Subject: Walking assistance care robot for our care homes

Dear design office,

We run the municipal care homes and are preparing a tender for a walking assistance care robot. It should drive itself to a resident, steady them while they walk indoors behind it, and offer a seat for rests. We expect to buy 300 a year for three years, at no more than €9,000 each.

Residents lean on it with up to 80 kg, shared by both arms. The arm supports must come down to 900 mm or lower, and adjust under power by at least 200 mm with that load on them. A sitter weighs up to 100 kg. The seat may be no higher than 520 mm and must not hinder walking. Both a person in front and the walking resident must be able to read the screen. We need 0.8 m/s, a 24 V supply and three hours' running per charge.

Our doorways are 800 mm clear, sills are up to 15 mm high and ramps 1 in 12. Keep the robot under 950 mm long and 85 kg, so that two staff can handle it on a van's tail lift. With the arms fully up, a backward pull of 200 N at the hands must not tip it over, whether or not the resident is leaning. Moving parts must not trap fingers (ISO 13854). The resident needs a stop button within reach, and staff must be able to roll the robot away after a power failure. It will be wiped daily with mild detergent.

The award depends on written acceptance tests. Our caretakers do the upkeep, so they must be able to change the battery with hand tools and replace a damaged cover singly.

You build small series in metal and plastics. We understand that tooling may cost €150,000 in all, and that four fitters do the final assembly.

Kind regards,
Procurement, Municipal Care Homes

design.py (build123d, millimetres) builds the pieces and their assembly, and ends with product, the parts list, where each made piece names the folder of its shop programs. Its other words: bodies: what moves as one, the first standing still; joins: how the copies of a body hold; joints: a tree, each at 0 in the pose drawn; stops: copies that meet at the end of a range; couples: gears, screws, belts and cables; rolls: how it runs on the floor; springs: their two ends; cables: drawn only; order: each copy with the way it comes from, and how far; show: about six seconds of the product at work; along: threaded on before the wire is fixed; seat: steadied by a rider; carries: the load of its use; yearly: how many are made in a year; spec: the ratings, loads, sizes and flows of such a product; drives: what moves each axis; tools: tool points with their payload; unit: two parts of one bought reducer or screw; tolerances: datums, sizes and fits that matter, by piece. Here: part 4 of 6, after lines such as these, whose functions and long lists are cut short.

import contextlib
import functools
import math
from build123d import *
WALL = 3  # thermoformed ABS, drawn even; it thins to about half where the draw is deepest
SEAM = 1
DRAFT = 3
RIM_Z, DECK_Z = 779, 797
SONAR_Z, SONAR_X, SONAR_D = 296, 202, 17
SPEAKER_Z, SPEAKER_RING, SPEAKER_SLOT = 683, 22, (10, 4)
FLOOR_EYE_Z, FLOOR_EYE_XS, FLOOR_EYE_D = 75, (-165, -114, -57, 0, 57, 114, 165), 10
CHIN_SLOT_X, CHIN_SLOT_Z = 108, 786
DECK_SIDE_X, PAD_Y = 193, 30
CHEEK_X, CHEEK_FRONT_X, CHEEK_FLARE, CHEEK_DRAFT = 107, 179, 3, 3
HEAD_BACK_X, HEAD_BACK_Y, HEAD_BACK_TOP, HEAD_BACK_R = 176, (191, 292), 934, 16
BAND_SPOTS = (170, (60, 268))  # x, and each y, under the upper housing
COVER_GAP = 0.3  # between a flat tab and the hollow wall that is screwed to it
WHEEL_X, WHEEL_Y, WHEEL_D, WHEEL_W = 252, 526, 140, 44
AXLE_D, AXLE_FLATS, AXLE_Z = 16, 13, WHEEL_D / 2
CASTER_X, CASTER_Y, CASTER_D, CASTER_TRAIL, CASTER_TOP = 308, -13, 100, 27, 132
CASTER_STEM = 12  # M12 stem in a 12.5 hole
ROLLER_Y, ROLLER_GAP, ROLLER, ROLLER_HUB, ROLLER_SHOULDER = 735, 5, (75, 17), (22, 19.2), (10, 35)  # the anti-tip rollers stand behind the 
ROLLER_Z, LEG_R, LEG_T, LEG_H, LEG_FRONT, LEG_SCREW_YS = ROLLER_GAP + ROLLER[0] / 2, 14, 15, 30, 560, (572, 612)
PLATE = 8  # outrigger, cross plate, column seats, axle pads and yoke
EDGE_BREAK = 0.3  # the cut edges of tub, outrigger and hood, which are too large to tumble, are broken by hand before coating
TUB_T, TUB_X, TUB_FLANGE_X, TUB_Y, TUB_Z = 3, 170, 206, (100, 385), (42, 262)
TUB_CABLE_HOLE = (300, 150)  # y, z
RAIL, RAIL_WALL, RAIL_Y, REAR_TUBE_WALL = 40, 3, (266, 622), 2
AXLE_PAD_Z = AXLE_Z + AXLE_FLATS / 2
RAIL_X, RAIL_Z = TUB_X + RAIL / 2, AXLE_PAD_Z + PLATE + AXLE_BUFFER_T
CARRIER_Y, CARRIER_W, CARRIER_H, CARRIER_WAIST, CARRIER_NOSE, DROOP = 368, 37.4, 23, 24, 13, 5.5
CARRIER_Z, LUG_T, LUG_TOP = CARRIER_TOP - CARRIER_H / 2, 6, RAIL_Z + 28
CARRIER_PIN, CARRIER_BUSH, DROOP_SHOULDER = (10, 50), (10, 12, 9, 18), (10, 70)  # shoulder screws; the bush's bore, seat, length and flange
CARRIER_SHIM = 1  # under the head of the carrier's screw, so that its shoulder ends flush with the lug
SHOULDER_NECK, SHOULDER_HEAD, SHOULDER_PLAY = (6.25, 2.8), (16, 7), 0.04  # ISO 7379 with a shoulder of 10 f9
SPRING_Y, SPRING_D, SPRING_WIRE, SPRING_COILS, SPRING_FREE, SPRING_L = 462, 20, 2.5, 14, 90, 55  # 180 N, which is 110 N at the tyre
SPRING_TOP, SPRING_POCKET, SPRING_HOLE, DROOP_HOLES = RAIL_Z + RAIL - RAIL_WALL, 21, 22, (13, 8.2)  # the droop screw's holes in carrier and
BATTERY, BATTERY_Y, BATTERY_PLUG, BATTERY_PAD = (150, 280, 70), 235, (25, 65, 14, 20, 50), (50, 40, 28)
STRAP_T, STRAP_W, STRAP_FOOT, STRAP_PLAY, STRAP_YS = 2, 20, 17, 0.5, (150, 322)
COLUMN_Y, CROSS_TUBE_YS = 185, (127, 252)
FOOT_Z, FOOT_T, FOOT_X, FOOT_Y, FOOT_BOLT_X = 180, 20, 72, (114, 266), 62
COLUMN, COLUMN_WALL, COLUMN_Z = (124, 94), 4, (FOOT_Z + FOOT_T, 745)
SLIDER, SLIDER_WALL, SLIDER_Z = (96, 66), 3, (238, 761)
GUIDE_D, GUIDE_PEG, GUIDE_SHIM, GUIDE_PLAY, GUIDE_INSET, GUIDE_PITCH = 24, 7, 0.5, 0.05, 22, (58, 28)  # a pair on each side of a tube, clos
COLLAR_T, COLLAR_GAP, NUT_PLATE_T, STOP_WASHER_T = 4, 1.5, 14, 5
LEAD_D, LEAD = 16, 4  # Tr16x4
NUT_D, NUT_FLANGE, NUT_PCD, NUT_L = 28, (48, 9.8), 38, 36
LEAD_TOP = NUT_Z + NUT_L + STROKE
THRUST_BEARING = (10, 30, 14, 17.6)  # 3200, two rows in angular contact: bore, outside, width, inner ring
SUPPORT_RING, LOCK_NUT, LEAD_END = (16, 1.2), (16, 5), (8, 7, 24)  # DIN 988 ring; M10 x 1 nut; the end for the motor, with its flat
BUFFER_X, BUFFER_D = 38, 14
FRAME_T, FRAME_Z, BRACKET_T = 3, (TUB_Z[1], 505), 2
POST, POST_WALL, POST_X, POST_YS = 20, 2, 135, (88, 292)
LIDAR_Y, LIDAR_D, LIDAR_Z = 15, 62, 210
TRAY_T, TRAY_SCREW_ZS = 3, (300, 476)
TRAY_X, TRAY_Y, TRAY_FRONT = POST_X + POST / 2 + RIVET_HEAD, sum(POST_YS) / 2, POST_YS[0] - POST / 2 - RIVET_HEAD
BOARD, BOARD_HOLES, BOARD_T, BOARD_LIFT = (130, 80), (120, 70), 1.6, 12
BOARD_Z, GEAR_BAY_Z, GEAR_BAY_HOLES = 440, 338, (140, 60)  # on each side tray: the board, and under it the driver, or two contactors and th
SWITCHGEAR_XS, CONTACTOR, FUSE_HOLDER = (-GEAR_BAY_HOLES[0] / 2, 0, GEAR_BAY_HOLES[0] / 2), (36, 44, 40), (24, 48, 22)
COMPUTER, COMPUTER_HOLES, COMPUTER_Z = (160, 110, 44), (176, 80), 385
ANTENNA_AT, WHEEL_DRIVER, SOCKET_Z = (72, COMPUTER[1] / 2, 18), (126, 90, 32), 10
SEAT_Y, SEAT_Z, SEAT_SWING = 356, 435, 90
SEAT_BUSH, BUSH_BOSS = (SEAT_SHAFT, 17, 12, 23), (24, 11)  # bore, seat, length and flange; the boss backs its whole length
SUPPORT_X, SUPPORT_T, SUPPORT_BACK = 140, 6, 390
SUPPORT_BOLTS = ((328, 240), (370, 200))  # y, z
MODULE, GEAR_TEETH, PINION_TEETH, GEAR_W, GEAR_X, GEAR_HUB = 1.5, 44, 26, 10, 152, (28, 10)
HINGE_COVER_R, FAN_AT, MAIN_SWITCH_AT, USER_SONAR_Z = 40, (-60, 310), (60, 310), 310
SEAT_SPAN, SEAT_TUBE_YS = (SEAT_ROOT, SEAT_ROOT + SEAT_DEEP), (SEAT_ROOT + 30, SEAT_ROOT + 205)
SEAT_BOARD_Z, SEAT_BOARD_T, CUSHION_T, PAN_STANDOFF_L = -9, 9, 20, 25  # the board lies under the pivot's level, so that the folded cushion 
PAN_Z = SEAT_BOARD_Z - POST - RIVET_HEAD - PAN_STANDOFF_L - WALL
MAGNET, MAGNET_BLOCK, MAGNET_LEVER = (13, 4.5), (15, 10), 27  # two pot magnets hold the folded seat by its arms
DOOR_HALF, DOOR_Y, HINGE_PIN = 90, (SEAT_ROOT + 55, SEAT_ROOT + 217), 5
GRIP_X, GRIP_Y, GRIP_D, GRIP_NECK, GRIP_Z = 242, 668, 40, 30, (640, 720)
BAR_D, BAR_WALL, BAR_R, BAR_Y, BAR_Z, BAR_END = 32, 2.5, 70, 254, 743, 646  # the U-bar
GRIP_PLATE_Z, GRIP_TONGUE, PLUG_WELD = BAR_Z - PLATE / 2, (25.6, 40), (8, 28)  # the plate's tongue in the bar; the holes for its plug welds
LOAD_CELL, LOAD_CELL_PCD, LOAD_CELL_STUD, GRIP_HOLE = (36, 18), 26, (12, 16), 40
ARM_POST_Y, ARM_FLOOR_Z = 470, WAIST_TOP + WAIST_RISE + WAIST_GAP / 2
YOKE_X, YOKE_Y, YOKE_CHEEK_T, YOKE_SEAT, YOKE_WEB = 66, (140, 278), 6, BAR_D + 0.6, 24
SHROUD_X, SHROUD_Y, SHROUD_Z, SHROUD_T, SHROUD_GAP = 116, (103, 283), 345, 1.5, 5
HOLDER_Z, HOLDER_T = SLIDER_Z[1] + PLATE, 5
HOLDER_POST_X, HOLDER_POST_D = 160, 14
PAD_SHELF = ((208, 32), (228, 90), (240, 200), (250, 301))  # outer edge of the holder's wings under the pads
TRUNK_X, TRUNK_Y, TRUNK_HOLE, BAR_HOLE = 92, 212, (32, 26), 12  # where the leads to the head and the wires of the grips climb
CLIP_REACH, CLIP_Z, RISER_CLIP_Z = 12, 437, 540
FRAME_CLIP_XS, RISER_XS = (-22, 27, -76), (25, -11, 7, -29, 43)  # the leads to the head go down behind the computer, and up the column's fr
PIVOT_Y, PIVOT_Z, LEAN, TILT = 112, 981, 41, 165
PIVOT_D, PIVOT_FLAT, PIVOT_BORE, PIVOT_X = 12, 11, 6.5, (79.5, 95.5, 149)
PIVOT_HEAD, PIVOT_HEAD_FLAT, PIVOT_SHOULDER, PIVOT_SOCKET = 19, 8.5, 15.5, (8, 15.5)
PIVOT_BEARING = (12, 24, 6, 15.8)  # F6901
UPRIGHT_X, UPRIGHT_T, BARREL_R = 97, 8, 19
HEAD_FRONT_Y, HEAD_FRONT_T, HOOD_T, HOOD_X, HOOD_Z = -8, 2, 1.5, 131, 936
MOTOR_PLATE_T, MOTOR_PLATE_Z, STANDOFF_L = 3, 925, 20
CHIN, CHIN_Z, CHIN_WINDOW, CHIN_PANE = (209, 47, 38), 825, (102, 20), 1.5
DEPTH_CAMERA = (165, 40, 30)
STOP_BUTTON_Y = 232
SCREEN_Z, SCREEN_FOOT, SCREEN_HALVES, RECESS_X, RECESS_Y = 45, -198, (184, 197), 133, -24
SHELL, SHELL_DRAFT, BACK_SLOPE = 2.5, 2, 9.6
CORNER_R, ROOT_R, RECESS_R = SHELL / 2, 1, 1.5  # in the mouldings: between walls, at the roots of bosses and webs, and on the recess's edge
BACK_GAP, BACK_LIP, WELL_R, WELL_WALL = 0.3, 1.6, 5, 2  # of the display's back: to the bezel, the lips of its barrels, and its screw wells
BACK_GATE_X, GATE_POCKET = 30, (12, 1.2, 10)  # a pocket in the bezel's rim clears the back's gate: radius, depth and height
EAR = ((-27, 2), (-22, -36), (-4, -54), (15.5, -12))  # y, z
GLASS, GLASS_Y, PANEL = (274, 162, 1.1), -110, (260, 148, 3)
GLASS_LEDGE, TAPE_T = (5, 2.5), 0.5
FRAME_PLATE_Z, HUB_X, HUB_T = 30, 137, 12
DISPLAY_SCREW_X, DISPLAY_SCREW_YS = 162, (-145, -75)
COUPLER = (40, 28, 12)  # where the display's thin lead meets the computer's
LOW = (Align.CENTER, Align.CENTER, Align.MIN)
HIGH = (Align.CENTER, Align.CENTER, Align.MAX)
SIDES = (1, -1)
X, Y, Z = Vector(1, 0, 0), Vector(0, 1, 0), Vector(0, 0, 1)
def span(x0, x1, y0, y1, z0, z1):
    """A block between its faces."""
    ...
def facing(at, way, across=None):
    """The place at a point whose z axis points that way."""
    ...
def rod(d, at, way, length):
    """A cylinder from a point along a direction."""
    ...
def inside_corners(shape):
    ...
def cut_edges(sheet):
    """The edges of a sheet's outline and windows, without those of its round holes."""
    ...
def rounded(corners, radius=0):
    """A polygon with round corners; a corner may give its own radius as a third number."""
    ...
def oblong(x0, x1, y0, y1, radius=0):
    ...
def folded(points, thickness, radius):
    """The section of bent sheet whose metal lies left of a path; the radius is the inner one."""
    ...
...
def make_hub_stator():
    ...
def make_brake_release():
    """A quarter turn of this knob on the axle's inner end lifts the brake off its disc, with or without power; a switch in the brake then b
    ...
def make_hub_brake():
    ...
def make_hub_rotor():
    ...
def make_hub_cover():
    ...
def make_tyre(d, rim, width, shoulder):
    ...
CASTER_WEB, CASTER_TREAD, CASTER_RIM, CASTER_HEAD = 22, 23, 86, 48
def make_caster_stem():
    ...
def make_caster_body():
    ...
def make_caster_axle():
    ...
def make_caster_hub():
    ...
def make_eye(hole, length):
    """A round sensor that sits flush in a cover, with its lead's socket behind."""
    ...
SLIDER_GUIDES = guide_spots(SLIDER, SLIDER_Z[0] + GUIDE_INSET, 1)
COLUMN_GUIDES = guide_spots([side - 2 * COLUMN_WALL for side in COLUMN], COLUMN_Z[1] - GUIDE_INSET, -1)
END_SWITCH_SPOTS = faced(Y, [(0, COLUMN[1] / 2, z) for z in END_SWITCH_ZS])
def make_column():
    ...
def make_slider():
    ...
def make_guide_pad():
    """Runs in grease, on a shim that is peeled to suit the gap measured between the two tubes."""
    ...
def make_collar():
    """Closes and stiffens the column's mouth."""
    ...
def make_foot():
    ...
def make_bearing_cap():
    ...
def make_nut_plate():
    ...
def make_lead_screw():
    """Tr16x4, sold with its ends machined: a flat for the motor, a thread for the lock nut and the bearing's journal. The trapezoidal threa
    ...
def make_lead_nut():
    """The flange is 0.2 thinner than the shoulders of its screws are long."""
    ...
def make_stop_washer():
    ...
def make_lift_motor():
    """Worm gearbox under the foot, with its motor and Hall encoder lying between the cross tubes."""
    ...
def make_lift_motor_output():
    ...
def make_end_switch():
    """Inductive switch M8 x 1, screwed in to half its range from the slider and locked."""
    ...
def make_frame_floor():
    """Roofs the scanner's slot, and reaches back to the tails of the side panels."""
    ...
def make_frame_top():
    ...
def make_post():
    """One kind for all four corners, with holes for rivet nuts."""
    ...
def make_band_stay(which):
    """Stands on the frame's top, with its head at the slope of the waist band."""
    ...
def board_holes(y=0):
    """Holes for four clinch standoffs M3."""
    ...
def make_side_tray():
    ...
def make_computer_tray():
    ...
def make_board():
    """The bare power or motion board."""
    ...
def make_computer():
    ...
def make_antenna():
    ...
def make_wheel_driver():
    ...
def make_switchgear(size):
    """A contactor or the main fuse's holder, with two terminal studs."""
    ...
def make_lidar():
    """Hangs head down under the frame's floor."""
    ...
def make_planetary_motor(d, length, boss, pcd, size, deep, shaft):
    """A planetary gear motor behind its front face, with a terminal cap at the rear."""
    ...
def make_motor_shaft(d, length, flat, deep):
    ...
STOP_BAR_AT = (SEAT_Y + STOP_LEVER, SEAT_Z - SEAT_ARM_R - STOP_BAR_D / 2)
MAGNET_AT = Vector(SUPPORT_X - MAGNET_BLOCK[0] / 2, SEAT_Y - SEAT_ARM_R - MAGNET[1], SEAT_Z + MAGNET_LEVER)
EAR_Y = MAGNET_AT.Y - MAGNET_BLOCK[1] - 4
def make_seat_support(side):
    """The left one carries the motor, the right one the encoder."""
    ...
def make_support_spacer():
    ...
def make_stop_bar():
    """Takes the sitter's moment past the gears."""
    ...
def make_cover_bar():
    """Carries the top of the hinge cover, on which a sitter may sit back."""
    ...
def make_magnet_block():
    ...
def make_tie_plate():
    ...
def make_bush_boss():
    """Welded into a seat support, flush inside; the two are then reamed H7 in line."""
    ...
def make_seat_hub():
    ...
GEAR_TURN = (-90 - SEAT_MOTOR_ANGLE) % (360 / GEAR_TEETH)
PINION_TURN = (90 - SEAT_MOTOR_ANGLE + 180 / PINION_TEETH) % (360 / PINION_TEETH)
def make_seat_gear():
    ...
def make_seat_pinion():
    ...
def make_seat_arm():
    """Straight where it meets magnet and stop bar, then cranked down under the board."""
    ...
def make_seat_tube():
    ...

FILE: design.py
# ---------------------------------------------------------------- The frame of the arms
def make_yoke_plate():
    with BuildPart() as part:
        extrude(Plane.XY.offset(SLIDER_Z[1]) * oblong(-YOKE_X, YOKE_X, *YOKE_Y, 1), amount=PLATE)
        extrude(Plane.XY.offset(SLIDER_Z[1]) * oblong(-26, 26, 168, 268, 12), amount=PLATE, mode=Mode.SUBTRACT)
        add([LIFT_AXIS * hole for hole in YOKE_SCREWS.holes()] + HOLDER_SCREWS.threads(PLATE)[:4], mode=Mode.SUBTRACT)
    return part.part


def make_yoke_cheek():
    """The bent bar is laid into its open seat."""
    (front, back), foot = YOKE_Y, BAR_Z - BAR_D / 2 - YOKE_WEB
    with BuildPart() as part:
        with BuildSketch(Plane.YZ):
            add(rounded([(front, HOLDER_Z, 1), (front, HOLDER_Z - 24), (BAR_Y - 30, foot, 30), (back, foot, 24), (back, HOLDER_Z, 1)], 5))
            with Locations((BAR_Y, BAR_Z + (BAR_D + YOKE_SEAT) / 2 - 0.02)):
                SlotCenterToCenter(2 * BAR_D, YOKE_SEAT, rotation=90, mode=Mode.SUBTRACT)
        extrude(amount=YOKE_CHEEK_T / 2, both=True)
    return part.part


def make_yoke_cap():
    """Closes a cheek's seat, so that the weld runs all round the bar."""
    half = YOKE_SEAT / 2 - 0.1
    with BuildPart() as part:
        with BuildSketch(Plane.YZ):
            add(oblong(BAR_Y - half, BAR_Y + half, BAR_Z + 9, HOLDER_Z))
            with Locations((BAR_Y, BAR_Z)):
                Circle(BAR_D / 2 + 0.1, mode=Mode.SUBTRACT)
        extrude(amount=YOKE_CHEEK_T / 2, both=True)
    return part.part


def make_u_bar():
    with BuildPart() as part:
        with BuildLine(Plane.XY.offset(BAR_Z)) as path:
            FilletPolyline((GRIP_X, BAR_END), (GRIP_X, BAR_Y), (-GRIP_X, BAR_Y), (-GRIP_X, BAR_END), radius=BAR_R)
        with BuildSketch(Plane((GRIP_X, BAR_END, BAR_Z), z_dir=Y)):
            Circle(BAR_D / 2)
            Circle(BAR_D / 2 - BAR_WALL, mode=Mode.SUBTRACT)
        sweep(path=path.line)
        add(rod(BAR_HOLE, (0, BAR_Y, BAR_Z), Z, BAR_D), mode=Mode.SUBTRACT)  # the grips' wires leave here
        add([rod(PLUG_WELD[0], p - X * BAR_D, X, 2 * BAR_D) for p in pairs((GRIP_X, BAR_END - PLUG_WELD[1], BAR_Z))], mode=Mode.SUBTRACT)
    return part.part


def make_grip_plate():
    """Its tongue stands in the bar's bore, plug welded through both walls; its shoulders are welded to the bar's end."""
    r, end, (wide, long) = LOAD_CELL[0] / 2, BAR_END - GRIP_Y, GRIP_TONGUE
    with BuildPart() as part:
        with BuildSketch():
            add(rounded(symmetric([(wide / 2, end - long, 4), (wide / 2, end), (r, end, 1), (r, r, r - 2)])))
            with Locations(*circle_of(LOAD_CELL_PCD, 4)):
                Circle(CLEARANCES[LOAD_CELL_SCREWS.size] / 2, mode=Mode.SUBTRACT)
        extrude(amount=PLATE)
    return part.part


ARM_POST_L, HOLDER_POST_L = BAR_Z - BAR_D / 2 - ARM_FLOOR_Z - WALL, HOLDER_Z - BAR_Z - BAR_D / 2


def make_arm_post():
    with BuildPart() as part:
        Cylinder(6, ARM_POST_L, align=LOW)
        add(tapped(ARM_SCREWS.size, (0, 0, 0), Z, 10), mode=Mode.SUBTRACT)
    return part.part


def make_holder_post():
    """Carries a wing of the holder on the U-bar."""
    with BuildPart() as part:
        add(make_ring(HOLDER_SCREWS.size, HOLDER_POST_D, HOLDER_POST_L))
    return part.part


def make_load_cell():
    """Reads the hand's force along x, y and z. Its flange is tapped above, and the grip screws on the stud below."""
    (d, high), (stud, reach) = LOAD_CELL, LOAD_CELL_STUD
    with BuildPart() as part:
        revolve(turned([(0, 0), (d, 0), (d, 1 - high), (d - 2, -high), (stud, -high), (stud, -high - reach), (0, -high - reach)]), Axis.Z)
        add([rod(LOAD_CELL_SCREWS.size, p, -Z, 8) for p in circle_of(LOAD_CELL_PCD, 4)], mode=Mode.SUBTRACT)
    return part.part


CORE_D, CORE_TOP, CORE_THREAD, TOMMY_D = 24, GRIP_PLATE_Z - LOAD_CELL[1], LOAD_CELL_STUD[1] + 3, 6
CORE_PROFILE = [(0, GRIP_Z[0] + 5), (CORE_D - 3, GRIP_Z[0] + 5), (CORE_D, GRIP_Z[0] + 6.5), (CORE_D, CORE_TOP - 0.5), (CORE_D - 1, CORE_TOP), (0, CORE_TOP)]


def make_grip_core():
    with BuildPart() as part:
        revolve(turned(CORE_PROFILE), Axis.Z)
        add(tapped(LOAD_CELL_STUD[0], (0, 0, CORE_TOP), -Z, CORE_THREAD), mode=Mode.SUBTRACT)
        add(rod(TOMMY_D, (-CORE_D, 0, GRIP_Z[0] + 20), X, 2 * CORE_D), mode=Mode.SUBTRACT)  # for the bar that tightens it
    return part.part


def make_grip_sleeve():
    """The teal grip that hangs under the end of each arm, and swells toward its foot."""
    (foot, top), bore = GRIP_Z, CORE_D / 2 + 0.05
    with BuildPart() as part:
        revolve(Plane.XZ * rounded([(0, foot), (GRIP_D / 2 - 1.5, foot, 9), (GRIP_D / 2 + 0.5, foot + 28, 120), (GRIP_NECK / 2, top), (bore, top), (bore, foot + 5, 1), (0, foot + 5)]), Axis.Z)
    return part.part


def make_shroud_half():
    """Half of the sleeve that hides the column when the lift is up; its legs lap over those of the other half."""
    y, top, lap = (SHROUD_Y[0] - SHROUD_Y[1]) / 2, HOLDER_Z - 10, 10
    bar = sum(SHROUD_Y) / 2 - BAR_Y
    with BuildPart() as part:
        extrude(Plane.XY.offset(SHROUD_Z) * folded([(-SHROUD_X, lap), (-SHROUD_X, y), (SHROUD_X - SHROUD_T, y), (SHROUD_X - SHROUD_T, lap)], SHROUD_T, 3), amount=top - SHROUD_Z)
        extrude(Plane.YZ * folded([(y - 18, HOLDER_Z - SHROUD_T), (y, HOLDER_Z - SHROUD_T), (y, top - 5)], SHROUD_T, 3), amount=90, both=True)
        extrude(Plane.YZ * oblong(bar - 18, bar + 18, BAR_Z - 18, 800, 17), amount=200, both=True, mode=Mode.SUBTRACT)
        add([Pos(0, -sum(SHROUD_Y) / 2, 0) * hole for hole in SHROUD_SCREWS.holes()], mode=Mode.SUBTRACT)
        add([Rot(0, 0, 180) * Pos(0, -sum(SHROUD_Y) / 2, 0) * hole for hole in SHROUD_CLAMP_SCREWS.holes()], mode=Mode.SUBTRACT)  # used in the rear half
    return part.part


# ---------------------------------------------------------------- Head
def make_holder_base():
    """Its wings carry the fronts of the arm pads."""
    with BuildPart() as part:
        with BuildSketch(Plane.XY.offset(HOLDER_Z)):
            add(rounded(symmetric([(160, HEAD_FRONT_Y), (196, 14), *PAD_SHELF]), 6))
            add([oblong(s * 134, s * (DECK_SIDE_X + 6), 62, 238, 15) for s in SIDES], mode=Mode.SUBTRACT)
            add([oblong(-78, 78, 22, 76, 12), oblong(-78, 78, 110, 134, 10), oblong(-26, 26, 168, 274, 12)], mode=Mode.SUBTRACT)
            with Locations((TRUNK_X, TRUNK_Y)):
                Circle(TRUNK_HOLE[0] / 2, mode=Mode.SUBTRACT)
            with Locations(*[place.position - Z * HOLDER_Z for place in YOKE_SCREWS.places]):
                Circle(8, mode=Mode.SUBTRACT)
            with Locations(*DECK_POSTS):
                Circle(2, mode=Mode.SUBTRACT)
        extrude(amount=HOLDER_T)
        add(HOLDER_SCREWS.holes() + UPRIGHT_SCREWS.holes() + CHEST_MOUNT_SCREWS.holes() + SHROUD_SCREWS.threads(HOLDER_T) + SPEAKER_BRACKET_SCREWS.threads(HOLDER_T), mode=Mode.SUBTRACT)
        add(dowel_holes(UPRIGHT_DOWELS), mode=Mode.SUBTRACT)
    return part.part


def under_display(y, gap):
    """The point at that y on the slope that lies so far under the display's back."""
    slope = math.radians(90 - LEAN - BACK_SLOPE)
    return y, PIVOT_Z + (y - PIVOT_Y) * math.tan(slope) - (SHELL + gap) / math.cos(slope)

def make_upright():
    """One kind for both sides, with the holes of both."""
    front, back = HEAD_FRONT_Y + HEAD_FRONT_T, PIVOT_Y + BARREL_R
    with BuildPart() as part:
        with BuildSketch(Plane.YZ):
            add(rounded([(front, HOLDER_TOP), (160, HOLDER_TOP), (160, 880, 20), (back, 925, 20), (back, PIVOT_Z), under_display(PIVOT_Y, 5), (*under_display(front, 5), 4)]))
            add(rounded([(20, 802), (138, 802), (138, 868), (110, 906), (62, 902), (20, 866)], 10), mode=Mode.SUBTRACT)
            with Locations((PIVOT_Y, PIVOT_Z)):
                Circle(BARREL_R)
                Circle(PIVOT_BEARING[1] / 2, mode=Mode.SUBTRACT)  # H7 for an F6901
            with Locations(*MOTOR_PLATE_HOLES):
                Circle(2, mode=Mode.SUBTRACT)
            with Locations(*[(at.Y, at.Z) for at, _ in DAMPER_SCREWS.spots + HOME_SWITCH_SCREWS.spots]):
                Circle(1.5, mode=Mode.SUBTRACT)
        extrude(amount=UPRIGHT_T / 2, both=True)
        add([Pos(-UPRIGHT_MIDDLE, 0, 0) * hole for screws in (UPRIGHT_SCREWS, HEAD_FRONT_SCREWS, HOOD_SCREWS) for hole in screws.threads()[::2]], mode=Mode.SUBTRACT)
        add([Pos(-UPRIGHT_MIDDLE, 0, 0) * hole for hole in dowel_holes(UPRIGHT_DOWELS[::2])], mode=Mode.SUBTRACT)
    return part.part


def make_head_front():
    """Carries the depth camera, and closes the head under the display."""
    with BuildPart() as part:
        path = [(HEAD_FRONT_Y, CHIN_SLOT_Z + 2), under_display(HEAD_FRONT_Y, 3), under_display(PIVOT_Y - 24, 3)]
        extrude(Plane.YZ * folded(path[::-1], HEAD_FRONT_T, HEAD_FRONT_T), amount=CHEEK_X - SEAM / 2, both=True)
        add(HEAD_FRONT_SCREWS.holes() + CAMERA_SCREWS.holes() + CHIN_SCREWS.holes() + [rod(16, (0, 0, CHIN_Z), -Y, 20)], mode=Mode.SUBTRACT)
    return part.part


def make_bumper():
    with BuildPart() as part:
        Cone(4.2, 5, 3, align=HIGH)
    return part.part


def make_hood(edge_break=EDGE_BREAK):
    """The grey strip along the head's top edge, and the cover behind it."""
    front, back, top = PIVOT_Y - BARREL_R, PIVOT_Y + BARREL_R, PIVOT_Z + BARREL_R
    with BuildPart() as part:
        extrude(Plane.YZ * folded([(front, PIVOT_Z - 9), (front, top, BARREL_R), (back, top, BARREL_R), (back, HOOD_Z), (HEAD_BACK_Y[0] - SEAM, HOOD_Z)], HOOD_T, 3), amount=HOOD_X, both=True)
        add([span(s * (CHEEK_X - SEAM / 2), s * 200, 0, 300, 900, PIVOT_Z - BARREL_R) for s in SIDES] + HOOD_SCREWS.holes(), mode=Mode.SUBTRACT)
        if edge_break:
            chamfer(cut_edges(part.part), edge_break)
    return part.part


CHIN_FACE = Plane((0, HEAD_FRONT_Y - CHIN[1], CHIN_Z), x_dir=X, z_dir=-Y)


def chin_form(inset=0):
    wide, deep, high = (side - 2 * inset for side in CHIN)
    with BuildPart() as part:
        extrude(CHIN_FACE.offset(-CHIN[1]) * oblong(-wide / 2, wide / 2, -high / 2, high / 2, 5 - inset), amount=deep + inset * 0.8, taper=1)
        fillet(part.faces().sort_by(Axis.Y)[0].edges(), CORNER_R if inset else 2)
    return part.part


def chin_slot(margin, deep):
    with BuildPart() as part:
        with BuildSketch(CHIN_FACE):
            SlotOverall(CHIN_WINDOW[0] + margin, CHIN_WINDOW[1] + margin)
        extrude(amount=-deep)
    return part.part


def make_chin():
    """The surround of the depth camera; a web ties each screw's boss to the end wall."""
    with BuildPart() as part:
        add(chin_form() - chin_form(SHELL))
        feet = [Plane((at.X, HEAD_FRONT_Y, at.Z), x_dir=X * math.copysign(1, at.X), z_dir=-Y) for at, _ in CHIN_SCREWS.spots]
        for foot in feet:
            add(Solid.make_cone(4.5, 5, CHIN[1] - 2, foot))
            extrude(foot * oblong(3.6, CHIN[0] / 2 - abs(foot.origin.X) - 2, -0.6, 0.6), amount=CHIN[1] - 2, taper=-0.5)
        fillet(inside_corners(part.part), ROOT_R)
        for foot in feet:
            add(Solid.make_cone(INSERT[0] / 2, 2.1, CHIN[1] - 3 - INSERT[1], foot.offset(INSERT[1])) + rod(INSERT[0], foot.origin, -Y, INSERT[1]), mode=Mode.SUBTRACT)
        add([chin_slot(0.2, CHIN_PANE), chin_slot(-4, 4)], mode=Mode.SUBTRACT)
    return part.part


def make_camera_window():
    with BuildPart() as part:
        with BuildSketch():
            SlotOverall(*CHIN_WINDOW)
        extrude(amount=-CHIN_PANE)
    return part.part


def make_depth_camera():
    wide, deep, high = DEPTH_CAMERA
    with BuildPart() as part:
        extrude(oblong(-wide / 2, wide / 2, -high / 2, high / 2, 8), amount=deep)
        add([rod(10, (x, 0, deep), -Z, 2) for x in (-38, -12, 12, 38)] + [rod(4, (at.X, 0, 0), Z, 8) for at, _ in CAMERA_SCREWS.spots], mode=Mode.SUBTRACT)
    return part.part


def make_speaker_bracket():
    with BuildPart() as part:
        extrude(Plane.YZ * folded([(14, HOLDER_Z), (SPEAKER_Y, HOLDER_Z), (SPEAKER_Y, SPEAKER_Z - 38)], BRACKET_T, BRACKET_T), amount=50, both=True)
        add([rod(61, (0, 0, SPEAKER_Z), -Y, 20)] + SPEAKER_BRACKET_SCREWS.holes() + SPEAKER_SCREWS.nut_holes(), mode=Mode.SUBTRACT)
    return part.part


def make_speaker():
    with BuildPart() as part:
        with BuildSketch():
            RectangleRounded(62, 62, 4)
            Circle(33)
            with GridLocations(53, 53, 2, 2):
                Circle(1.8, mode=Mode.SUBTRACT)
        extrude(amount=0.8)
        revolve(turned([(0, -33), (43, -33), (45, -30), (45, -19), (51, -19), (60, 0), (60, 2), (54, 3), (48, 1), (0, 1)]), Axis.Z)
        revolve(turned([(0, -11), (10, -12), (19, -15), (48, 1), (0, 1)]), Axis.Z, mode=Mode.SUBTRACT)  # the cone
    return part.part


def make_head_tray():
    """Holds the head's motion board and back cover; its roof lies under the stop button and takes the blow."""
    back, front, top, half, (at, normal) = HEAD_BACK_Y[1] - WALL, STOP_BUTTON_Y - 32, DECK_Z + BOARD[1] + 16, 134, STOP_BUTTON_SPOT
    under = at - normal * (WALL + COVER_GAP)
    corner, tip = ((y, under.Z - (y - under.Y) * normal.Y / normal.Z) for y in (back, front))
    with BuildPart() as part:
        extrude(Plane.YZ * folded([(front, DECK_Z), (back, DECK_Z), (*corner, 2 * TRAY_T), tip], TRAY_T, TRAY_T), amount=half, both=True)
        extrude([Plane.XZ * rounded([(s * half, top), (s * 60, top + 20, 10), (s * 60, 1000), (s * half, 1000)]) for s in SIDES], amount=-back, mode=Mode.SUBTRACT)
        extrude(Plane.XY.offset(DECK_Z) * oblong(24 - half, half - 24, front - 20, 254, 8), amount=TRAY_T, mode=Mode.SUBTRACT)
        add([HEAD_TRAY * hole for hole in board_holes()] + HEAD_TRAY_SCREWS.holes() + HEAD_BACK_SCREWS.nut_holes() + drilled(50, [STOP_BUTTON_SPOT]), mode=Mode.SUBTRACT)
    return part.part


def make_stop_button_body():
    with BuildPart() as part:
        revolve(turned([(0, -13), (22, -13), (22, 0), (29.5, 0), (29.5, 10), (27.5, 11), (18.3, 11), (18.3, 5), (0, 5)]), Axis.Z)
    return part.part


def make_stop_button_head():
    with BuildPart() as part:
        revolve(Plane.XZ * rounded([(0, 10), (9, 10), (9, 20), (20, 20, 1.5), (20, 39, 9.5), (0, 39)]), Axis.Z)
    return part.part


def make_stop_button_contacts():
    with BuildPart() as part:
        extrude(Plane.XY.offset(-13) * oblong(-14.75, 14.75, -14.75, 14.75, 2), amount=-6)
        add([span(s * 0.15, s * 9.85, -19, 19, -47, -19) for s in SIDES])
    return part.part


JOURNAL_D = PIVOT_D - 0.02
PIVOT_PROFILE = [(PIVOT_BORE, PIVOT_X[0]), (PIVOT_HEAD - 1, PIVOT_X[0]), (PIVOT_HEAD, PIVOT_X[0] + 0.5), (PIVOT_HEAD, PIVOT_X[1] - 1), (PIVOT_SHOULDER, PIVOT_X[1] - 1), (PIVOT_SHOULDER, PIVOT_X[1]),
                 (JOURNAL_D, PIVOT_X[1]), (JOURNAL_D, PIVOT_X[2] - 1), (PIVOT_D - 1.2, PIVOT_X[2]), (PIVOT_BORE, PIVOT_X[2])]
PIVOT_FLATS = [(PIVOT_HEAD_FLAT, PIVOT_X[0], PIVOT_X[1] - 3), (PIVOT_FLAT - PIVOT_D / 2, UPRIGHT_X + UPRIGHT_T - 1, PIVOT_X[2])]  # from the axis, from and to


def make_pivot():
    """Hollow: the left one takes the motor's shaft, the right one the display's cable."""
    with BuildPart() as part:
        revolve(turned(PIVOT_PROFILE), Axis.Z)
        d, floor = PIVOT_SOCKET[0], PIVOT_X[0] + PIVOT_SOCKET[1]
        revolve(turned([(0, PIVOT_X[0]), (d, PIVOT_X[0]), (d, floor), (d - 0.3, floor), (d - 0.3, floor + 1), (0, floor + 1 + 0.3 * (d - 0.3))]), Axis.Z, mode=Mode.SUBTRACT)  # H7, and its drill
        add([span(x, 12, -9, 9, a, b) for x, a, b in PIVOT_FLATS] + [rod(TILT_SET_SCREWS.size, (0, 0, TILT_SET_SCREWS.spots[0][0].X), X, PIVOT_HEAD)], mode=Mode.SUBTRACT)
    return part.part


def make_flanged_ring():
    """The outer ring of an F6901."""
    _, seat, width, inner = PIVOT_BEARING
    outside = seat - 0.02  # a slip fit in H7
    with BuildPart() as part:
        revolve(turned([(inner + 0.2, 0), (26.5, 0), (26.5, 1.5), (outside, 1.5), (outside, width), (inner + 0.2, width)]), Axis.Z)
    return part.part


def make_motor_plate():
    with BuildPart() as part:
        with BuildSketch(Plane.YZ.offset(TILT_MOTOR_X)):
            add(rounded([(PIVOT_Y - 18.5, MOTOR_PLATE_Z - 8, 4), (PIVOT_Y + 18.5, MOTOR_PLATE_Z - 8, 4), (PIVOT_Y + 18.5, PIVOT_Z + 18.5), (PIVOT_Y - 18.5, PIVOT_Z + 18.5)], 18.5))
            with Locations((PIVOT_Y - 18.5, PIVOT_Z - 19)):
                Circle(4, mode=Mode.SUBTRACT)  # clears the display's edge
            with Locations((PIVOT_Y, PIVOT_Z)):
                Circle(11.1, mode=Mode.SUBTRACT)
        extrude(amount=MOTOR_PLATE_T)
        add(TILT_MOTOR_SCREWS.holes() + MOTOR_PLATE_SCREWS.holes(), mode=Mode.SUBTRACT)
    return part.part


def make_damper():
    with BuildPart() as part:
        add(make_ring(16.2, 37, 8))
        add([rod(CLEARANCES[3], (0, s * 15.5, 0), Z, 8) for s in SIDES], mode=Mode.SUBTRACT)
    return part.part


def make_home_flag():
    """Enters the slotted switch when the display is at home."""
    with BuildPart() as part:
        extrude(Plane.XZ.offset(-PIVOT_Y) * folded([(-79.5, PIVOT_Z - PIVOT_HEAD_FLAT), (-92, PIVOT_Z - PIVOT_HEAD_FLAT), (-92, PIVOT_Z - 18)], HOOD_T, HOOD_T), amount=4, both=True)
        add(FLAG_SCREWS.holes(), mode=Mode.SUBTRACT)
    return part.part


def make_home_switch():
    face = -UPRIGHT_X
    with BuildPart() as part:
        add([span(face, face + 3, PIVOT_Y - 13, PIVOT_Y + 13, PIVOT_Z - 29, PIVOT_Z - 21), span(face, face + 11, PIVOT_Y - 4, PIVOT_Y + 4, PIVOT_Z - 29, PIVOT_Z - 14)])
        add([span(face + 4, face + 7.5, 0, 200, PIVOT_Z - 20, PIVOT_Z)] + HOME_SWITCH_SCREWS.holes(), mode=Mode.SUBTRACT)
    return part.part


def make_display_coupler():
    """Takes the computer's HDMI, USB and supply plugs below, and the slim plug of the display's lead in its face."""
    face, (wide, high, deep), top = -UPRIGHT_X, COUPLER, MOTOR_PLATE_Z - 7
    with BuildPart() as part:
        add([span(face, face + 3, PIVOT_Y - 18, PIVOT_Y + 18, top, MOTOR_PLATE_Z + 6), span(face, face + deep, PIVOT_Y - wide / 2, PIVOT_Y + wide / 2, top - high, top)])
        add(COUPLER_SCREWS.holes(), mode=Mode.SUBTRACT)
    return part.part


# ---------------------------------------------------------------- Display, in its own frame
def back_plane(lift=0):
    """The inner face of the display's back, which passes through the pivot."""
    return Plane(Rot(-BACK_SLOPE, 0, 0)).offset(lift)


@functools.cache
def bezel_form(inset=0):
    """The display's outer shape, run on behind its back; its arms reach up on both sides of the hood."""
    lean, r, depth = math.tan(math.radians(SHELL_DRAFT)), BARREL_R - inset, 110
    face, foot, (narrow, wide) = SCREEN_Z - inset, SCREEN_FOOT + inset + 0.5, SCREEN_HALVES
    up = Vector(math.cos(math.radians(LEAN)), math.sin(math.radians(LEAN)))  # the arms' tops are level at home
    shoulder, knee = (r - face * up.Y) / up.X, (r / math.cos(math.radians(SHELL_DRAFT)) * up.X - r) / (lean * up.X - up.Y)
    side = [(foot - depth * lean, face - depth), (r + (depth - face) * lean, face - depth), (r - knee * lean, knee, r), (shoulder, face, 8 - inset), (foot, face, 5 - inset)]
    grown = (depth + 5) * lean - inset  # of the plan, where the form begins
    plan = [(narrow + grown, SCREEN_FOOT - 8), (wide + 2 + grown, 34), (RECESS_X + 1.2 - grown, 34), (RECESS_X + 1.2 - grown, RECESS_Y - 1.2 + grown)]
    with BuildPart() as part:
        extrude(Plane.YZ * rounded(side), amount=210, both=True)
        extrude(Plane.XY.offset(SCREEN_Z - depth - 5) * rounded(symmetric(plan)), amount=depth + 10, taper=SHELL_DRAFT, mode=Mode.INTERSECT)
        flanks = [f for f in part.faces().filter_by(GeomType.PLANE) if abs(f.center().X) > narrow - 10]
        fillet([e for f in flanks for e in f.edges() if e.center().Z > face - depth + 1], 4 - inset)
        front = part.faces().sort_by(Axis.Z)[-1]
        fillet(front.edges().sort_by_distance((0, RECESS_Y, face))[0], CORNER_R if inset else RECESS_R)  # it runs on round the recess and over both arms
    return part.part


def rim_z(y):
    """The bezel's rim, and the outer face of the back."""
    return -y * math.tan(math.radians(BACK_SLOPE)) - SHELL / math.cos(math.radians(BACK_SLOPE))


def bezel_front():
    """All that lies in front of the bezel's rim, and its ears."""
    ear = [(EAR[0][0], rim_z(EAR[0][0]) + 1), *[(y, z, 6) for y, z in EAR[1:]], (BARREL_R - 3, 0)]
    with BuildPart() as part:
        extrude(Plane.YZ * rounded([(-240, rim_z(-240)), (60, rim_z(60)), (60, 80), (-240, 80)]), amount=240, both=True)
        extrude([Plane.YZ.offset(s * 210) * rounded(ear) for s in SIDES], amount=30, both=True)
    return part.part


def glass_plan(margins, radius):
    w, h = (side + margin for side, margin in zip(GLASS, margins))
    return Plane.XY.offset(SCREEN_Z) * oblong(-w / 2, w / 2, GLASS_Y - h / 2, GLASS_Y + h / 2, radius)


def glass_seat():
    with BuildPart() as part:
        extrude(glass_plan((2, 2), 7), amount=-GLASS[2] - TAPE_T)
        fillet(part.faces().sort_by(Axis.Z)[0].edges(), ROOT_R)
    return part.part


def pivot_notches():
    """The way in for the pivots, through both walls of the recess; its flanks lean 5 degrees."""
    with BuildPart() as part:
        extrude(Plane.YZ * rounded([(-8.5, -10), (8.5, -10), (7, 7, 6), (-7, 7, 6)]), amount=RECESS_X + 8, both=True)
    return part.part


def make_bezel():
    radius, deep, high = GATE_POCKET
    wall = Vector(BACK_GATE_X, SCREEN_FOOT + SHELL, rim_z(SCREEN_FOOT + SHELL) - 1)
    seats = [Plane((at.X, at.Y, FRAME_PLATE_Z + BRACKET_T)) for at, _ in DISPLAY_SCREWS.spots]
    boss_high = SCREEN_Z - SHELL - FRAME_PLATE_Z - BRACKET_T
    with BuildPart() as part:
        add(bezel_form() - bezel_form(SHELL))
        add(bezel_front(), mode=Mode.INTERSECT)
        add([Solid.make_cone(3.8, 4, boss_high, seat) for seat in seats])
        fillet(part.edges(Select.LAST).filter_by(GeomType.CIRCLE).group_by(Axis.Z)[-1], ROOT_R)
        add([Solid.make_cylinder(1.55, boss_high, seat) for seat in seats], mode=Mode.SUBTRACT)
        add([glass_seat(), pivot_notches()], mode=Mode.SUBTRACT)
        extrude(glass_plan([-2 * ledge for ledge in GLASS_LEDGE], 2), amount=-SHELL, mode=Mode.SUBTRACT)
        add(Solid.make_cone(radius, radius - 1.5 * deep, high, Plane(wall + Y * (radius - deep))), mode=Mode.SUBTRACT)
    return part.part


def barrel_section(inset=0):
    """The back seen from the side: the plate is rounded into a barrel round the pivot, which ends in a lip inside the bezel's rim."""
    lip = BARREL_R - SHELL - BACK_GAP - (BACK_LIP if inset else 0)
    with BuildSketch() as sketch:
        Circle(BARREL_R - BACK_GAP - inset)
        add(Rot(0, 0, -BACK_SLOPE) * oblong(-40, 0, inset - SHELL, 20))
        fillet(sketch.vertices().sort_by_distance((-BARREL_R, 0))[0], CORNER_R + inset)
        add(rounded([(lip - 30 * math.tan(math.radians(DRAFT)), -30), (30, -30), (30, 0), (lip, 0)]), mode=Mode.SUBTRACT)
        fillet(sketch.vertices().sort_by_distance((lip, -BARREL_R / 2))[0], SHELL)
    return Plane.YZ * sketch.sketch


@functools.cache
def back_form(inset=0):
    """All that lies in front of the display's back: a plate with a barrel behind each hub and a well for each screw."""
    wall = WELL_WALL if inset else 0
    with BuildPart() as barrels:
        extrude(barrel_section(inset), amount=210, both=True)
        if not inset:
            ends = [Plane.XY.offset(5) * oblong(s * (RECESS_X + SHELL + 0.5), s * (SCREEN_HALVES[1] - SHELL), -30, 30) for s in SIDES]
            extrude(ends, amount=-25, taper=DRAFT, mode=Mode.INTERSECT)
    with BuildPart() as part:
        extrude(back_plane(inset - SHELL) * oblong(-240, 240, -240, 60 if inset else 0), amount=60)
        with Locations(*[(at.X, at.Y, FRAME_PLATE_Z - WELL_WALL + wall) for at, _ in DISPLAY_SCREWS.spots]):
            Cone(WELL_R + wall + 1, WELL_R + wall, 30, align=HIGH, mode=Mode.SUBTRACT)
        fillet(part.edges().filter_by(GeomType.CIRCLE), ROOT_R)
        fillet(part.edges().filter_by(GeomType.ELLIPSE), CORNER_R + WELL_WALL - wall)
        add(barrels.part)
    return part.part


def make_display_back():
    """It lies inside the bezel's rim."""
    with BuildPart() as part:
        add(back_form() & bezel_form(SHELL + BACK_GAP))
        add(back_form(SHELL), mode=Mode.SUBTRACT)
        add(DISPLAY_SCREWS.holes(), mode=Mode.SUBTRACT)
        extrude([Plane.XY.offset(-30) * oblong(s * (HUB_X + 3), s * (HUB_X + 9.5), -20, -8, 1) for s in SIDES], amount=40, mode=Mode.SUBTRACT)  # the key reaches the set screws here
    return part.part


def make_display_frame():
    with BuildPart() as part:
        with BuildSketch(Plane.XY.offset(FRAME_PLATE_Z)):
            add(oblong(-DISPLAY_SCREW_X - 10, DISPLAY_SCREW_X + 10, DISPLAY_SCREW_YS[0] - 10, -30, 4))
            add(oblong(-125, 125, -132, -85, 12), mode=Mode.SUBTRACT)
        extrude(amount=BRACKET_T)
        add(DISPLAY_SCREWS.holes() + HUB_SCREWS.holes() + CONTROLLER_SCREWS.holes() + dowel_holes(HUB_DOWELS), mode=Mode.SUBTRACT)
    return part.part


def make_display_hub():
    with BuildPart() as part:
        with BuildSketch(Plane.YZ):
            add(rounded([(-65, FRAME_PLATE_Z), (-65, 15), (-6, 6), (8, 8), (-20, FRAME_PLATE_Z)], 2))
            Circle(14)
            Circle(PIVOT_D / 2, mode=Mode.SUBTRACT)
        extrude(amount=HUB_T / 2, both=True)
        add([rod(TILT_SET_SCREWS.size, (0, 0, 0), PLUMB, 15)] + [Pos(-HUB_X - HUB_T / 2, 0, 0) * hole for hole in HUB_SCREWS.threads()[::2] + dowel_holes(HUB_DOWELS[::2])], mode=Mode.SUBTRACT)
    return part.part


def make_slab(size, radius):
    """The glass, the panel behind it, or the colour camera; the face is at z = 0."""
    with BuildPart() as part:
        extrude(oblong(-size[0] / 2, size[0] / 2, -size[1] / 2, size[1] / 2, radius), amount=-size[2])
    return part.part


def make_glass_tape():
    with BuildPart() as part:
        with BuildSketch():
            RectangleRounded(*GLASS[:2], 6)
            RectangleRounded(*(side - 2 * ledge for side, ledge in zip(GLASS, GLASS_LEDGE)), 2, mode=Mode.SUBTRACT)
        extrude(amount=-TAPE_T)
    return part.part


def make_panel_controller():
    with BuildPart() as part:
        add([span(-46, 46, -16, 16, -4.6, -3), span(-30, 30, -12, 12, -9, -4.6)] + [rod(7, (s * 40, 0, 0), -Z, 6) for s in SIDES])
        add([rod(3, (s * 40, 0, 0), -Z, 6) for s in SIDES], mode=Mode.SUBTRACT)
    return part.part


def on_axis(x, y, z, side=1, across=Y):
    """A place on an axis that runs across the robot, facing outward on that side."""
    return facing((side * x, y, z), X * side, across)


WHEEL_PLACES = [on_axis(WHEEL_X, WHEEL_Y, AXLE_Z, s, Y * s) for s in SIDES]
ROLLER_PLACES = [place * Pos(0, 0, (LEG_T + ROLLER_SHOULDER[1]) / 2) for place in ROLLER_SCREWS.places]
SPRING_PLACES = [Pos(s * RAIL_X, SPRING_Y, SPRING_TOP - SPRING_L) for s in SIDES]
CASTER_PLACES = [Pos(s * CASTER_X, CASTER_Y, 0) for s in SIDES]
CASTER_WHEEL_PLACES = [place * on_axis((CASTER_WEB + CASTER_TREAD) / 2 + 1, CASTER_TRAIL, CASTER_D / 2, s) for place in CASTER_PLACES for s in SIDES]
HINGE_PLACE = SEAT * facing((0, DOOR_Y[0], PAN_Z), -Z, -X)
FAN_PLACE = facing((FAN_AT[0], SEAT_Y + HINGE_COVER_R - WALL, FAN_AT[1]), -Y, X)
MAIN_SWITCH_PLACE = facing((MAIN_SWITCH_AT[0], SEAT_Y + HINGE_COVER_R, MAIN_SWITCH_AT[1]), Y, X)
STOP_BUTTON_PLACE, PORT_PLACE = (facing(*spot, across) * Pos(0, 0, 0.1) for spot, across in ((STOP_BUTTON_SPOT, X), (PORT_SPOT, Y)))
GLASS_BACK = SCREEN_Z - GLASS[2]
MAGNET_PLACES = [facing(at, Y, X) for at in pairs(tuple(MAGNET_AT))]
SEAT_NUT_PLACES = [SEAT * facing(p + Z * (SEAT_BOARD_Z - POST), -Z) for p in [*PAN_POSTS, Y * SEAT_TUBE_YS[1]]]
BUMPER_PLACES = [facing(at, (-Z).rotate(Axis.X, 90 - LEAN - BACK_SLOPE)) for at in pairs((80, *under_display(8, 3)))]
FRAME_CLIPS = [facing((TRAY_X, 120, CLIP_Z + 18), -X, Y), *[facing((x, TRAY_FRONT, CLIP_Z), Y, X) for x in FRAME_CLIP_XS], facing((TRAY_X, 136, CLIP_Z), -X, Y)]
RISER_CLIPS = [facing((x, COLUMN_Y - COLUMN[1] / 2, RISER_CLIP_Z), -Y, X) for x in RISER_XS]

if __name__ == "__main__":
    insert, lock_nut, rivet_nut, clinch_nuts = make_ring(4, *INSERT, -INSERT[1]), make_nut(4, 7, 5), make_rivet_nut(), {size: make_clinch_nut(size) for size in CLINCH}
    magnet_block, magnet, clip, bumper = make_magnet_block(), make_buffer(*MAGNET, 3), make_cable_clip(), make_bumper()
    rail, cross_tube, column_seat, axle_pad, axle_buffer, grommet = make_rail(), make_cross_tube(), make_column_seat(), make_axle_pad(), make_axle_buffer(), make_grommet(TUB_T)
    carrier, carrier_lug, carrier_bush, wheel_spring, shoulder_nut = make_wheel_carrier(), make_carrier_lug(), make_bush(*CARRIER_BUSH), make_wheel_spring(), make_nut(DROOP_SCREWS.size, 13, 9.2)
    carrier_screw, droop_screw, roller_screw = (make_shoulder_screw(screws, (d - SHOULDER_PLAY, length), SHOULDER_NECK, SHOULDER_HEAD)
                                                for screws, (d, length) in ((CARRIER_SCREWS, CARRIER_PIN), (DROOP_SCREWS, DROOP_SHOULDER), (ROLLER_SCREWS, ROLLER_SHOULDER)))
    contactor, bush_boss, carrier_shim = make_switchgear(CONTACTOR), make_bush_boss(), make_ring(CARRIER_PIN[0] + 0.1, SHOULDER_HEAD[0], CARRIER_SHIM, CARRIER_PIN[1] - CARRIER_SHIM)
    stator, brake, rotor, hub_cover, tyre, hub_bearing = make_hub_stator(), make_hub_brake(), make_hub_rotor(), make_hub_cover(), make_tyre(WHEEL_D, RIM_D, WHEEL_W, 7), make_ring(AXLE_D + 0.1, 32, 7)
    stem, caster_body, caster_hub, caster_tyre, stem_nut = make_caster_stem(), make_caster_body(), make_caster_hub(), make_tyre(CASTER_D, CASTER_RIM, CASTER_TREAD, 5), make_nut(CASTER_STEM, 18, 14.4)
    eye, sonar, boss, wing_boss, low_boss, high_boss = make_eye(FLOOR_EYE_D, 12), make_eye(SONAR_D, 16), make_boss(), make_wing_boss(), make_front_boss(0), make_front_boss(1)
    guide_shim = make_ring(GUIDE_PEG + 0.2, GUIDE_D, GUIDE_SHIM)
    guide_pad, lift_buffer, end_switch = make_guide_pad(), make_buffer(BUFFER_D, SLIDER_Z[0] - NUT_PLATE_T - COLUMN_Z[0], 5), make_end_switch()
    post, front_stay, rear_stay, side_tray, board, clinch = make_post(), make_band_stay(0), make_band_stay(1), make_side_tray(), make_board(), make_ring(3, 4.2, BOARD_LIFT)
    spacer, bush, seat_hub, seat_arm, seat_tube, pan_standoff = make_support_spacer(), make_bush(*SEAT_BUSH), make_seat_hub(), make_seat_arm(), make_seat_tube(), make_standoff(PAN_STANDOFF_L)
    yoke_cheek, grip_plate, arm_post, load_cell, core, sleeve, shroud = make_yoke_cheek(), make_grip_plate(), make_arm_post(), make_load_cell(), make_grip_core(), make_grip_sleeve(), make_shroud_half()
    upright, pivot, flanged_ring, hub, standoff = make_upright(), make_pivot(), make_flanged_ring(), make_display_hub(), make_standoff(STANDOFF_L)
    pivot_ring, dowel, yoke_cap, holder_post = make_ring(PIVOT_BEARING[0], PIVOT_BEARING[3], PIVOT_BEARING[2]), make_dowel(), make_yoke_cap(), make_holder_post()

    leg, roller, release, strap, tail_boss, clamp = make_anti_tip_leg(), make_roller(), make_brake_release(), make_battery_strap(), make_tail_boss(), make_conduit_clamp()

    assembly = Compound(children=[
        Location() * make_tub(),  # Chassis tub-1
        *[Pos(s * RAIL_X, RAIL_Y[0], RAIL_Z + RAIL / 2) * rail for s in SIDES],  # Rail
        *[Pos(0, y, FOOT_Z - PLATE - RAIL / 2) * cross_tube for y in CROSS_TUBE_YS],  # Cross tube
        Pos(0, TUB_Y[1] - RAIL / 2, RAIL_Z + 1.5 * RAIL) * make_rear_tube(),  # Rear tube-1
        *[Pos(s * RAIL_X, 0, 0) * leg for s in SIDES],  # Anti-tip leg
        *[place * roller for place in ROLLER_PLACES],  # Anti-tip roller
        *[Pos(0, y, FOOT_Z) * column_seat for y in CROSS_TUBE_YS],  # Column seat
        Location() * make_cross_plate(),  # Cross plate-1
        *[Pos(s * (RAIL_X + (RAIL + LUG_T) / 2), 0, 0) * carrier_lug for s in SIDES],  # Carrier lug
        *[Pos(s * RAIL_X, 0, 0) * carrier for s in SIDES],  # Wheel carrier
        *[Pos(s * RAIL_X, 0, 0) * on_axis(CARRIER_W / 2, CARRIER_Y, CARRIER_Z, end) * carrier_bush for end in SIDES for s in SIDES],  # Carrier bush
        *[Pos(s * RAIL_X, WHEEL_Y, AXLE_PAD_Z) * axle_pad for s in SIDES],  # Axle pad
        *[Pos(s * RAIL_X, WHEEL_Y, AXLE_PAD_Z + PLATE) * axle_buffer for s in SIDES],  # Axle buffer
        *[place * wheel_spring for place in SPRING_PLACES],  # Wheel spring
        *[place * carrier_shim for place in CARRIER_SCREWS.places],  # Carrier shim
        *[place * shoulder_nut for place in CARRIER_SCREWS.nuts],  # Carrier nut
        *[place * shoulder_nut for place in DROOP_SCREWS.nuts],  # Droop nut
        *[place * shoulder_nut for place in ROLLER_SCREWS.nuts],  # Roller nut
        *[on_axis(TUB_X, *TUB_CABLE_HOLE, s) * grommet for s in SIDES],  # Grommet
        *[place * stator for place in WHEEL_PLACES],  # Hub motor stator
        *[place * brake for place in WHEEL_PLACES],  # Hub motor brake
        *[place * release for place in WHEEL_PLACES],  # Brake release
        *[place * rotor for place in WHEEL_PLACES],  # Hub motor rotor
        *[place * hub_cover for place in WHEEL_PLACES],  # Hub motor cover
        *[place * Pos(0, 0, z) * hub_bearing for place in WHEEL_PLACES for z in (-21.5, 13)],  # Hub motor bearing
        *[place * tyre for place in WHEEL_PLACES],  # Drive tyre
        Location() * make_outrigger(),  # Outrigger-1
        *[place * stem for place in CASTER_PLACES],  # Caster stem
        *[place * caster_body for place in CASTER_PLACES],  # Caster body
        *[place * make_caster_axle() for place in CASTER_PLACES],  # Caster axle
        *[place * caster_hub for place in CASTER_WHEEL_PLACES],  # Caster wheel
        *[place * caster_tyre for place in CASTER_WHEEL_PLACES],  # Caster tyre
        *[place * Pos(0, 0, CASTER_TOP + PLATE) * stem_nut for place in CASTER_PLACES],  # Caster nut
        Pos(0, BATTERY_Y, TUB_FLOOR) * make_battery(),  # Battery-1
        *[Pos(0, y, TUB_FLOOR) * strap for y in STRAP_YS],  # Battery strap
        Location() * make_battery_door(),  # Battery door-1
        HATCH.location * Pos(BATTERY_PAD[0] / 2, 0, -WALL) * make_battery_pad(),  # Battery pad-1

        LIFT_AXIS * make_foot(),  # Column foot-1
        LIFT_AXIS * Pos(0, 0, COLUMN_Z[0] - THRUST_BEARING[2]) * make_ring(THRUST_BEARING[3], *THRUST_BEARING[1:3]),  # Screw bearing outer ring-1
        LIFT_AXIS * Pos(0, 0, COLUMN_Z[0] - THRUST_BEARING[2]) * make_ring(THRUST_BEARING[0], THRUST_BEARING[3], THRUST_BEARING[2]),  # Screw bearing inner ring-1
        LIFT_AXIS * Pos(0, 0, COLUMN_Z[0] - THRUST_BEARING[2] - LOCK_NUT[1]) * make_nut(THRUST_BEARING[0], *LOCK_NUT),  # Screw lock nut-1
        LIFT_AXIS * Pos(0, 0, COLUMN_Z[0]) * make_ring(THRUST_BEARING[0] + 0.1, *SUPPORT_RING),  # Support ring-1
        LIFT_AXIS * make_bearing_cap(),  # Bearing cap-1
        *[LIFT_AXIS * Pos(s * BUFFER_X, 0, COLUMN_Z[0]) * lift_buffer for s in SIDES],  # Lift buffer
        LIFT_AXIS * make_lead_screw(),  # Lead screw-1
        LIFT_AXIS * make_lead_nut(),  # Lead nut-1
        LIFT_AXIS * Pos(0, 0, LEAD_TOP) * make_ring(LEAD_D - 0.5, NUT_D - 2, 4),  # Buffer ring-1
        LIFT_AXIS * Pos(0, 0, LEAD_TOP + 4) * make_stop_washer(),  # Stop washer-1
        LIFT_AXIS * make_nut_plate(),  # Nut plate-1
        LIFT_AXIS * make_slider(),  # Slider-1
        LIFT_AXIS * make_column(),  # Column-1
        *[LIFT_AXIS * facing(*spot) * guide_pad for spot in SLIDER_GUIDES + COLUMN_GUIDES],  # Guide pad
        *[LIFT_AXIS * facing(*spot) * guide_shim for spot in SLIDER_GUIDES + COLUMN_GUIDES],  # Guide shim
        LIFT_AXIS * make_collar(),  # Column collar-1
        *[LIFT_AXIS * facing(*spot) * end_switch for spot in END_SWITCH_SPOTS],  # End switch
        LIFT_AXIS * make_lift_motor(),  # Lift motor-1
        LIFT_AXIS * make_lift_motor_output(),  # Lift motor output-1

        Location() * make_frame_floor(),  # Frame floor-1
        *[Pos(s * POST_X, y, 0) * post for y in POST_YS for s in SIDES],  # Frame post
        Location() * make_frame_top(),  # Frame top-1
        *[Pos(s * BAND_SPOTS[0], 0, 0) * front_stay for s in SIDES],  # Front band stay
        *[Pos(s * BAND_SPOTS[0], 0, 0) * rear_stay for s in SIDES],  # Rear band stay
        Pos(0, LIDAR_Y, 0) * make_lidar(),  # Lidar-1
        *[tray * side_tray for tray in TRAYS],  # Side tray
        FRONT_TRAY * make_computer_tray(),  # Computer tray-1
        *[seat * Pos(x, y, 0) * clinch for seat in BOARD_SEATS for x, y in grid(*BOARD_HOLES)],  # Board standoff
        BOARD_SEATS[0] * Pos(0, 0, BOARD_LIFT) * make_board(),  # Power board-1
        *[seat * Pos(0, 0, BOARD_LIFT) * board for seat in BOARD_SEATS[1:]],  # Motion board
        *[TRAYS[0] * Pos(x, GEAR_BAY_Z, TRAY_T) * contactor for x in SWITCHGEAR_XS[:2]],  # Contactor
        TRAYS[0] * Pos(SWITCHGEAR_XS[2], GEAR_BAY_Z, TRAY_T) * make_switchgear(FUSE_HOLDER),  # Main fuse-1
        TRAYS[1] * Pos(0, GEAR_BAY_Z, TRAY_T) * make_wheel_driver(),  # Wheel driver-1
        FRONT_TRAY * Pos(0, COMPUTER_Z, TRAY_T) * make_computer(),  # Computer-1
        FRONT_TRAY * Pos(0, COMPUTER_Z, TRAY_T) * facing(ANTENNA_AT, Y) * make_antenna(),  # Antenna-1

        Location() * make_seat_support(1),  # Seat support left-1
        Location() * make_seat_support(-1),  # Seat support right-1
        *[on_axis(SUPPORT_X + SUPPORT_T, y, z, s) * spacer for y, z in SUPPORT_BOLTS for s in SIDES],  # Support spacer
        on_axis(0, *STOP_BAR_AT) * make_stop_bar(),  # Seat stop bar-1
        Location() * make_tie_plate(),  # Tie plate-1
        Pos(0, EAR_Y, SEAT_Z + HINGE_COVER_R - WALL) * make_cover_bar(),  # Cover bar-1
        *[place * magnet_block for place in MAGNET_PLACES],  # Magnet block
        *[place * magnet for place in MAGNET_PLACES],  # Seat magnet
        *[on_axis(SUPPORT_X, SEAT_Y, SEAT_Z, s) * bush_boss for s in SIDES],  # Bush boss
        *[on_axis(-SUPPORT_X, SEAT_Y, SEAT_Z, -s) * bush for s in SIDES],  # Seat bush
        on_axis(SUPPORT_X, SEAT_MOTOR_AT.Y, SEAT_MOTOR_AT.Z) * make_planetary_motor(56, 154, (32, 4), 44, 5, 10, 12),  # Seat motor-1
        on_axis(SUPPORT_X, SEAT_MOTOR_AT.Y, SEAT_MOTOR_AT.Z) * make_motor_shaft(12, 32, 25, 10),  # Seat motor shaft-1
        on_axis(GEAR_X, SEAT_MOTOR_AT.Y, SEAT_MOTOR_AT.Z) * Rot(0, 0, PINION_TURN) * make_seat_pinion(),  # Seat pinion-1
        on_axis(GEAR_X, SEAT_Y, SEAT_Z) * Rot(0, 0, GEAR_TURN) * make_seat_gear(),  # Seat gear-1
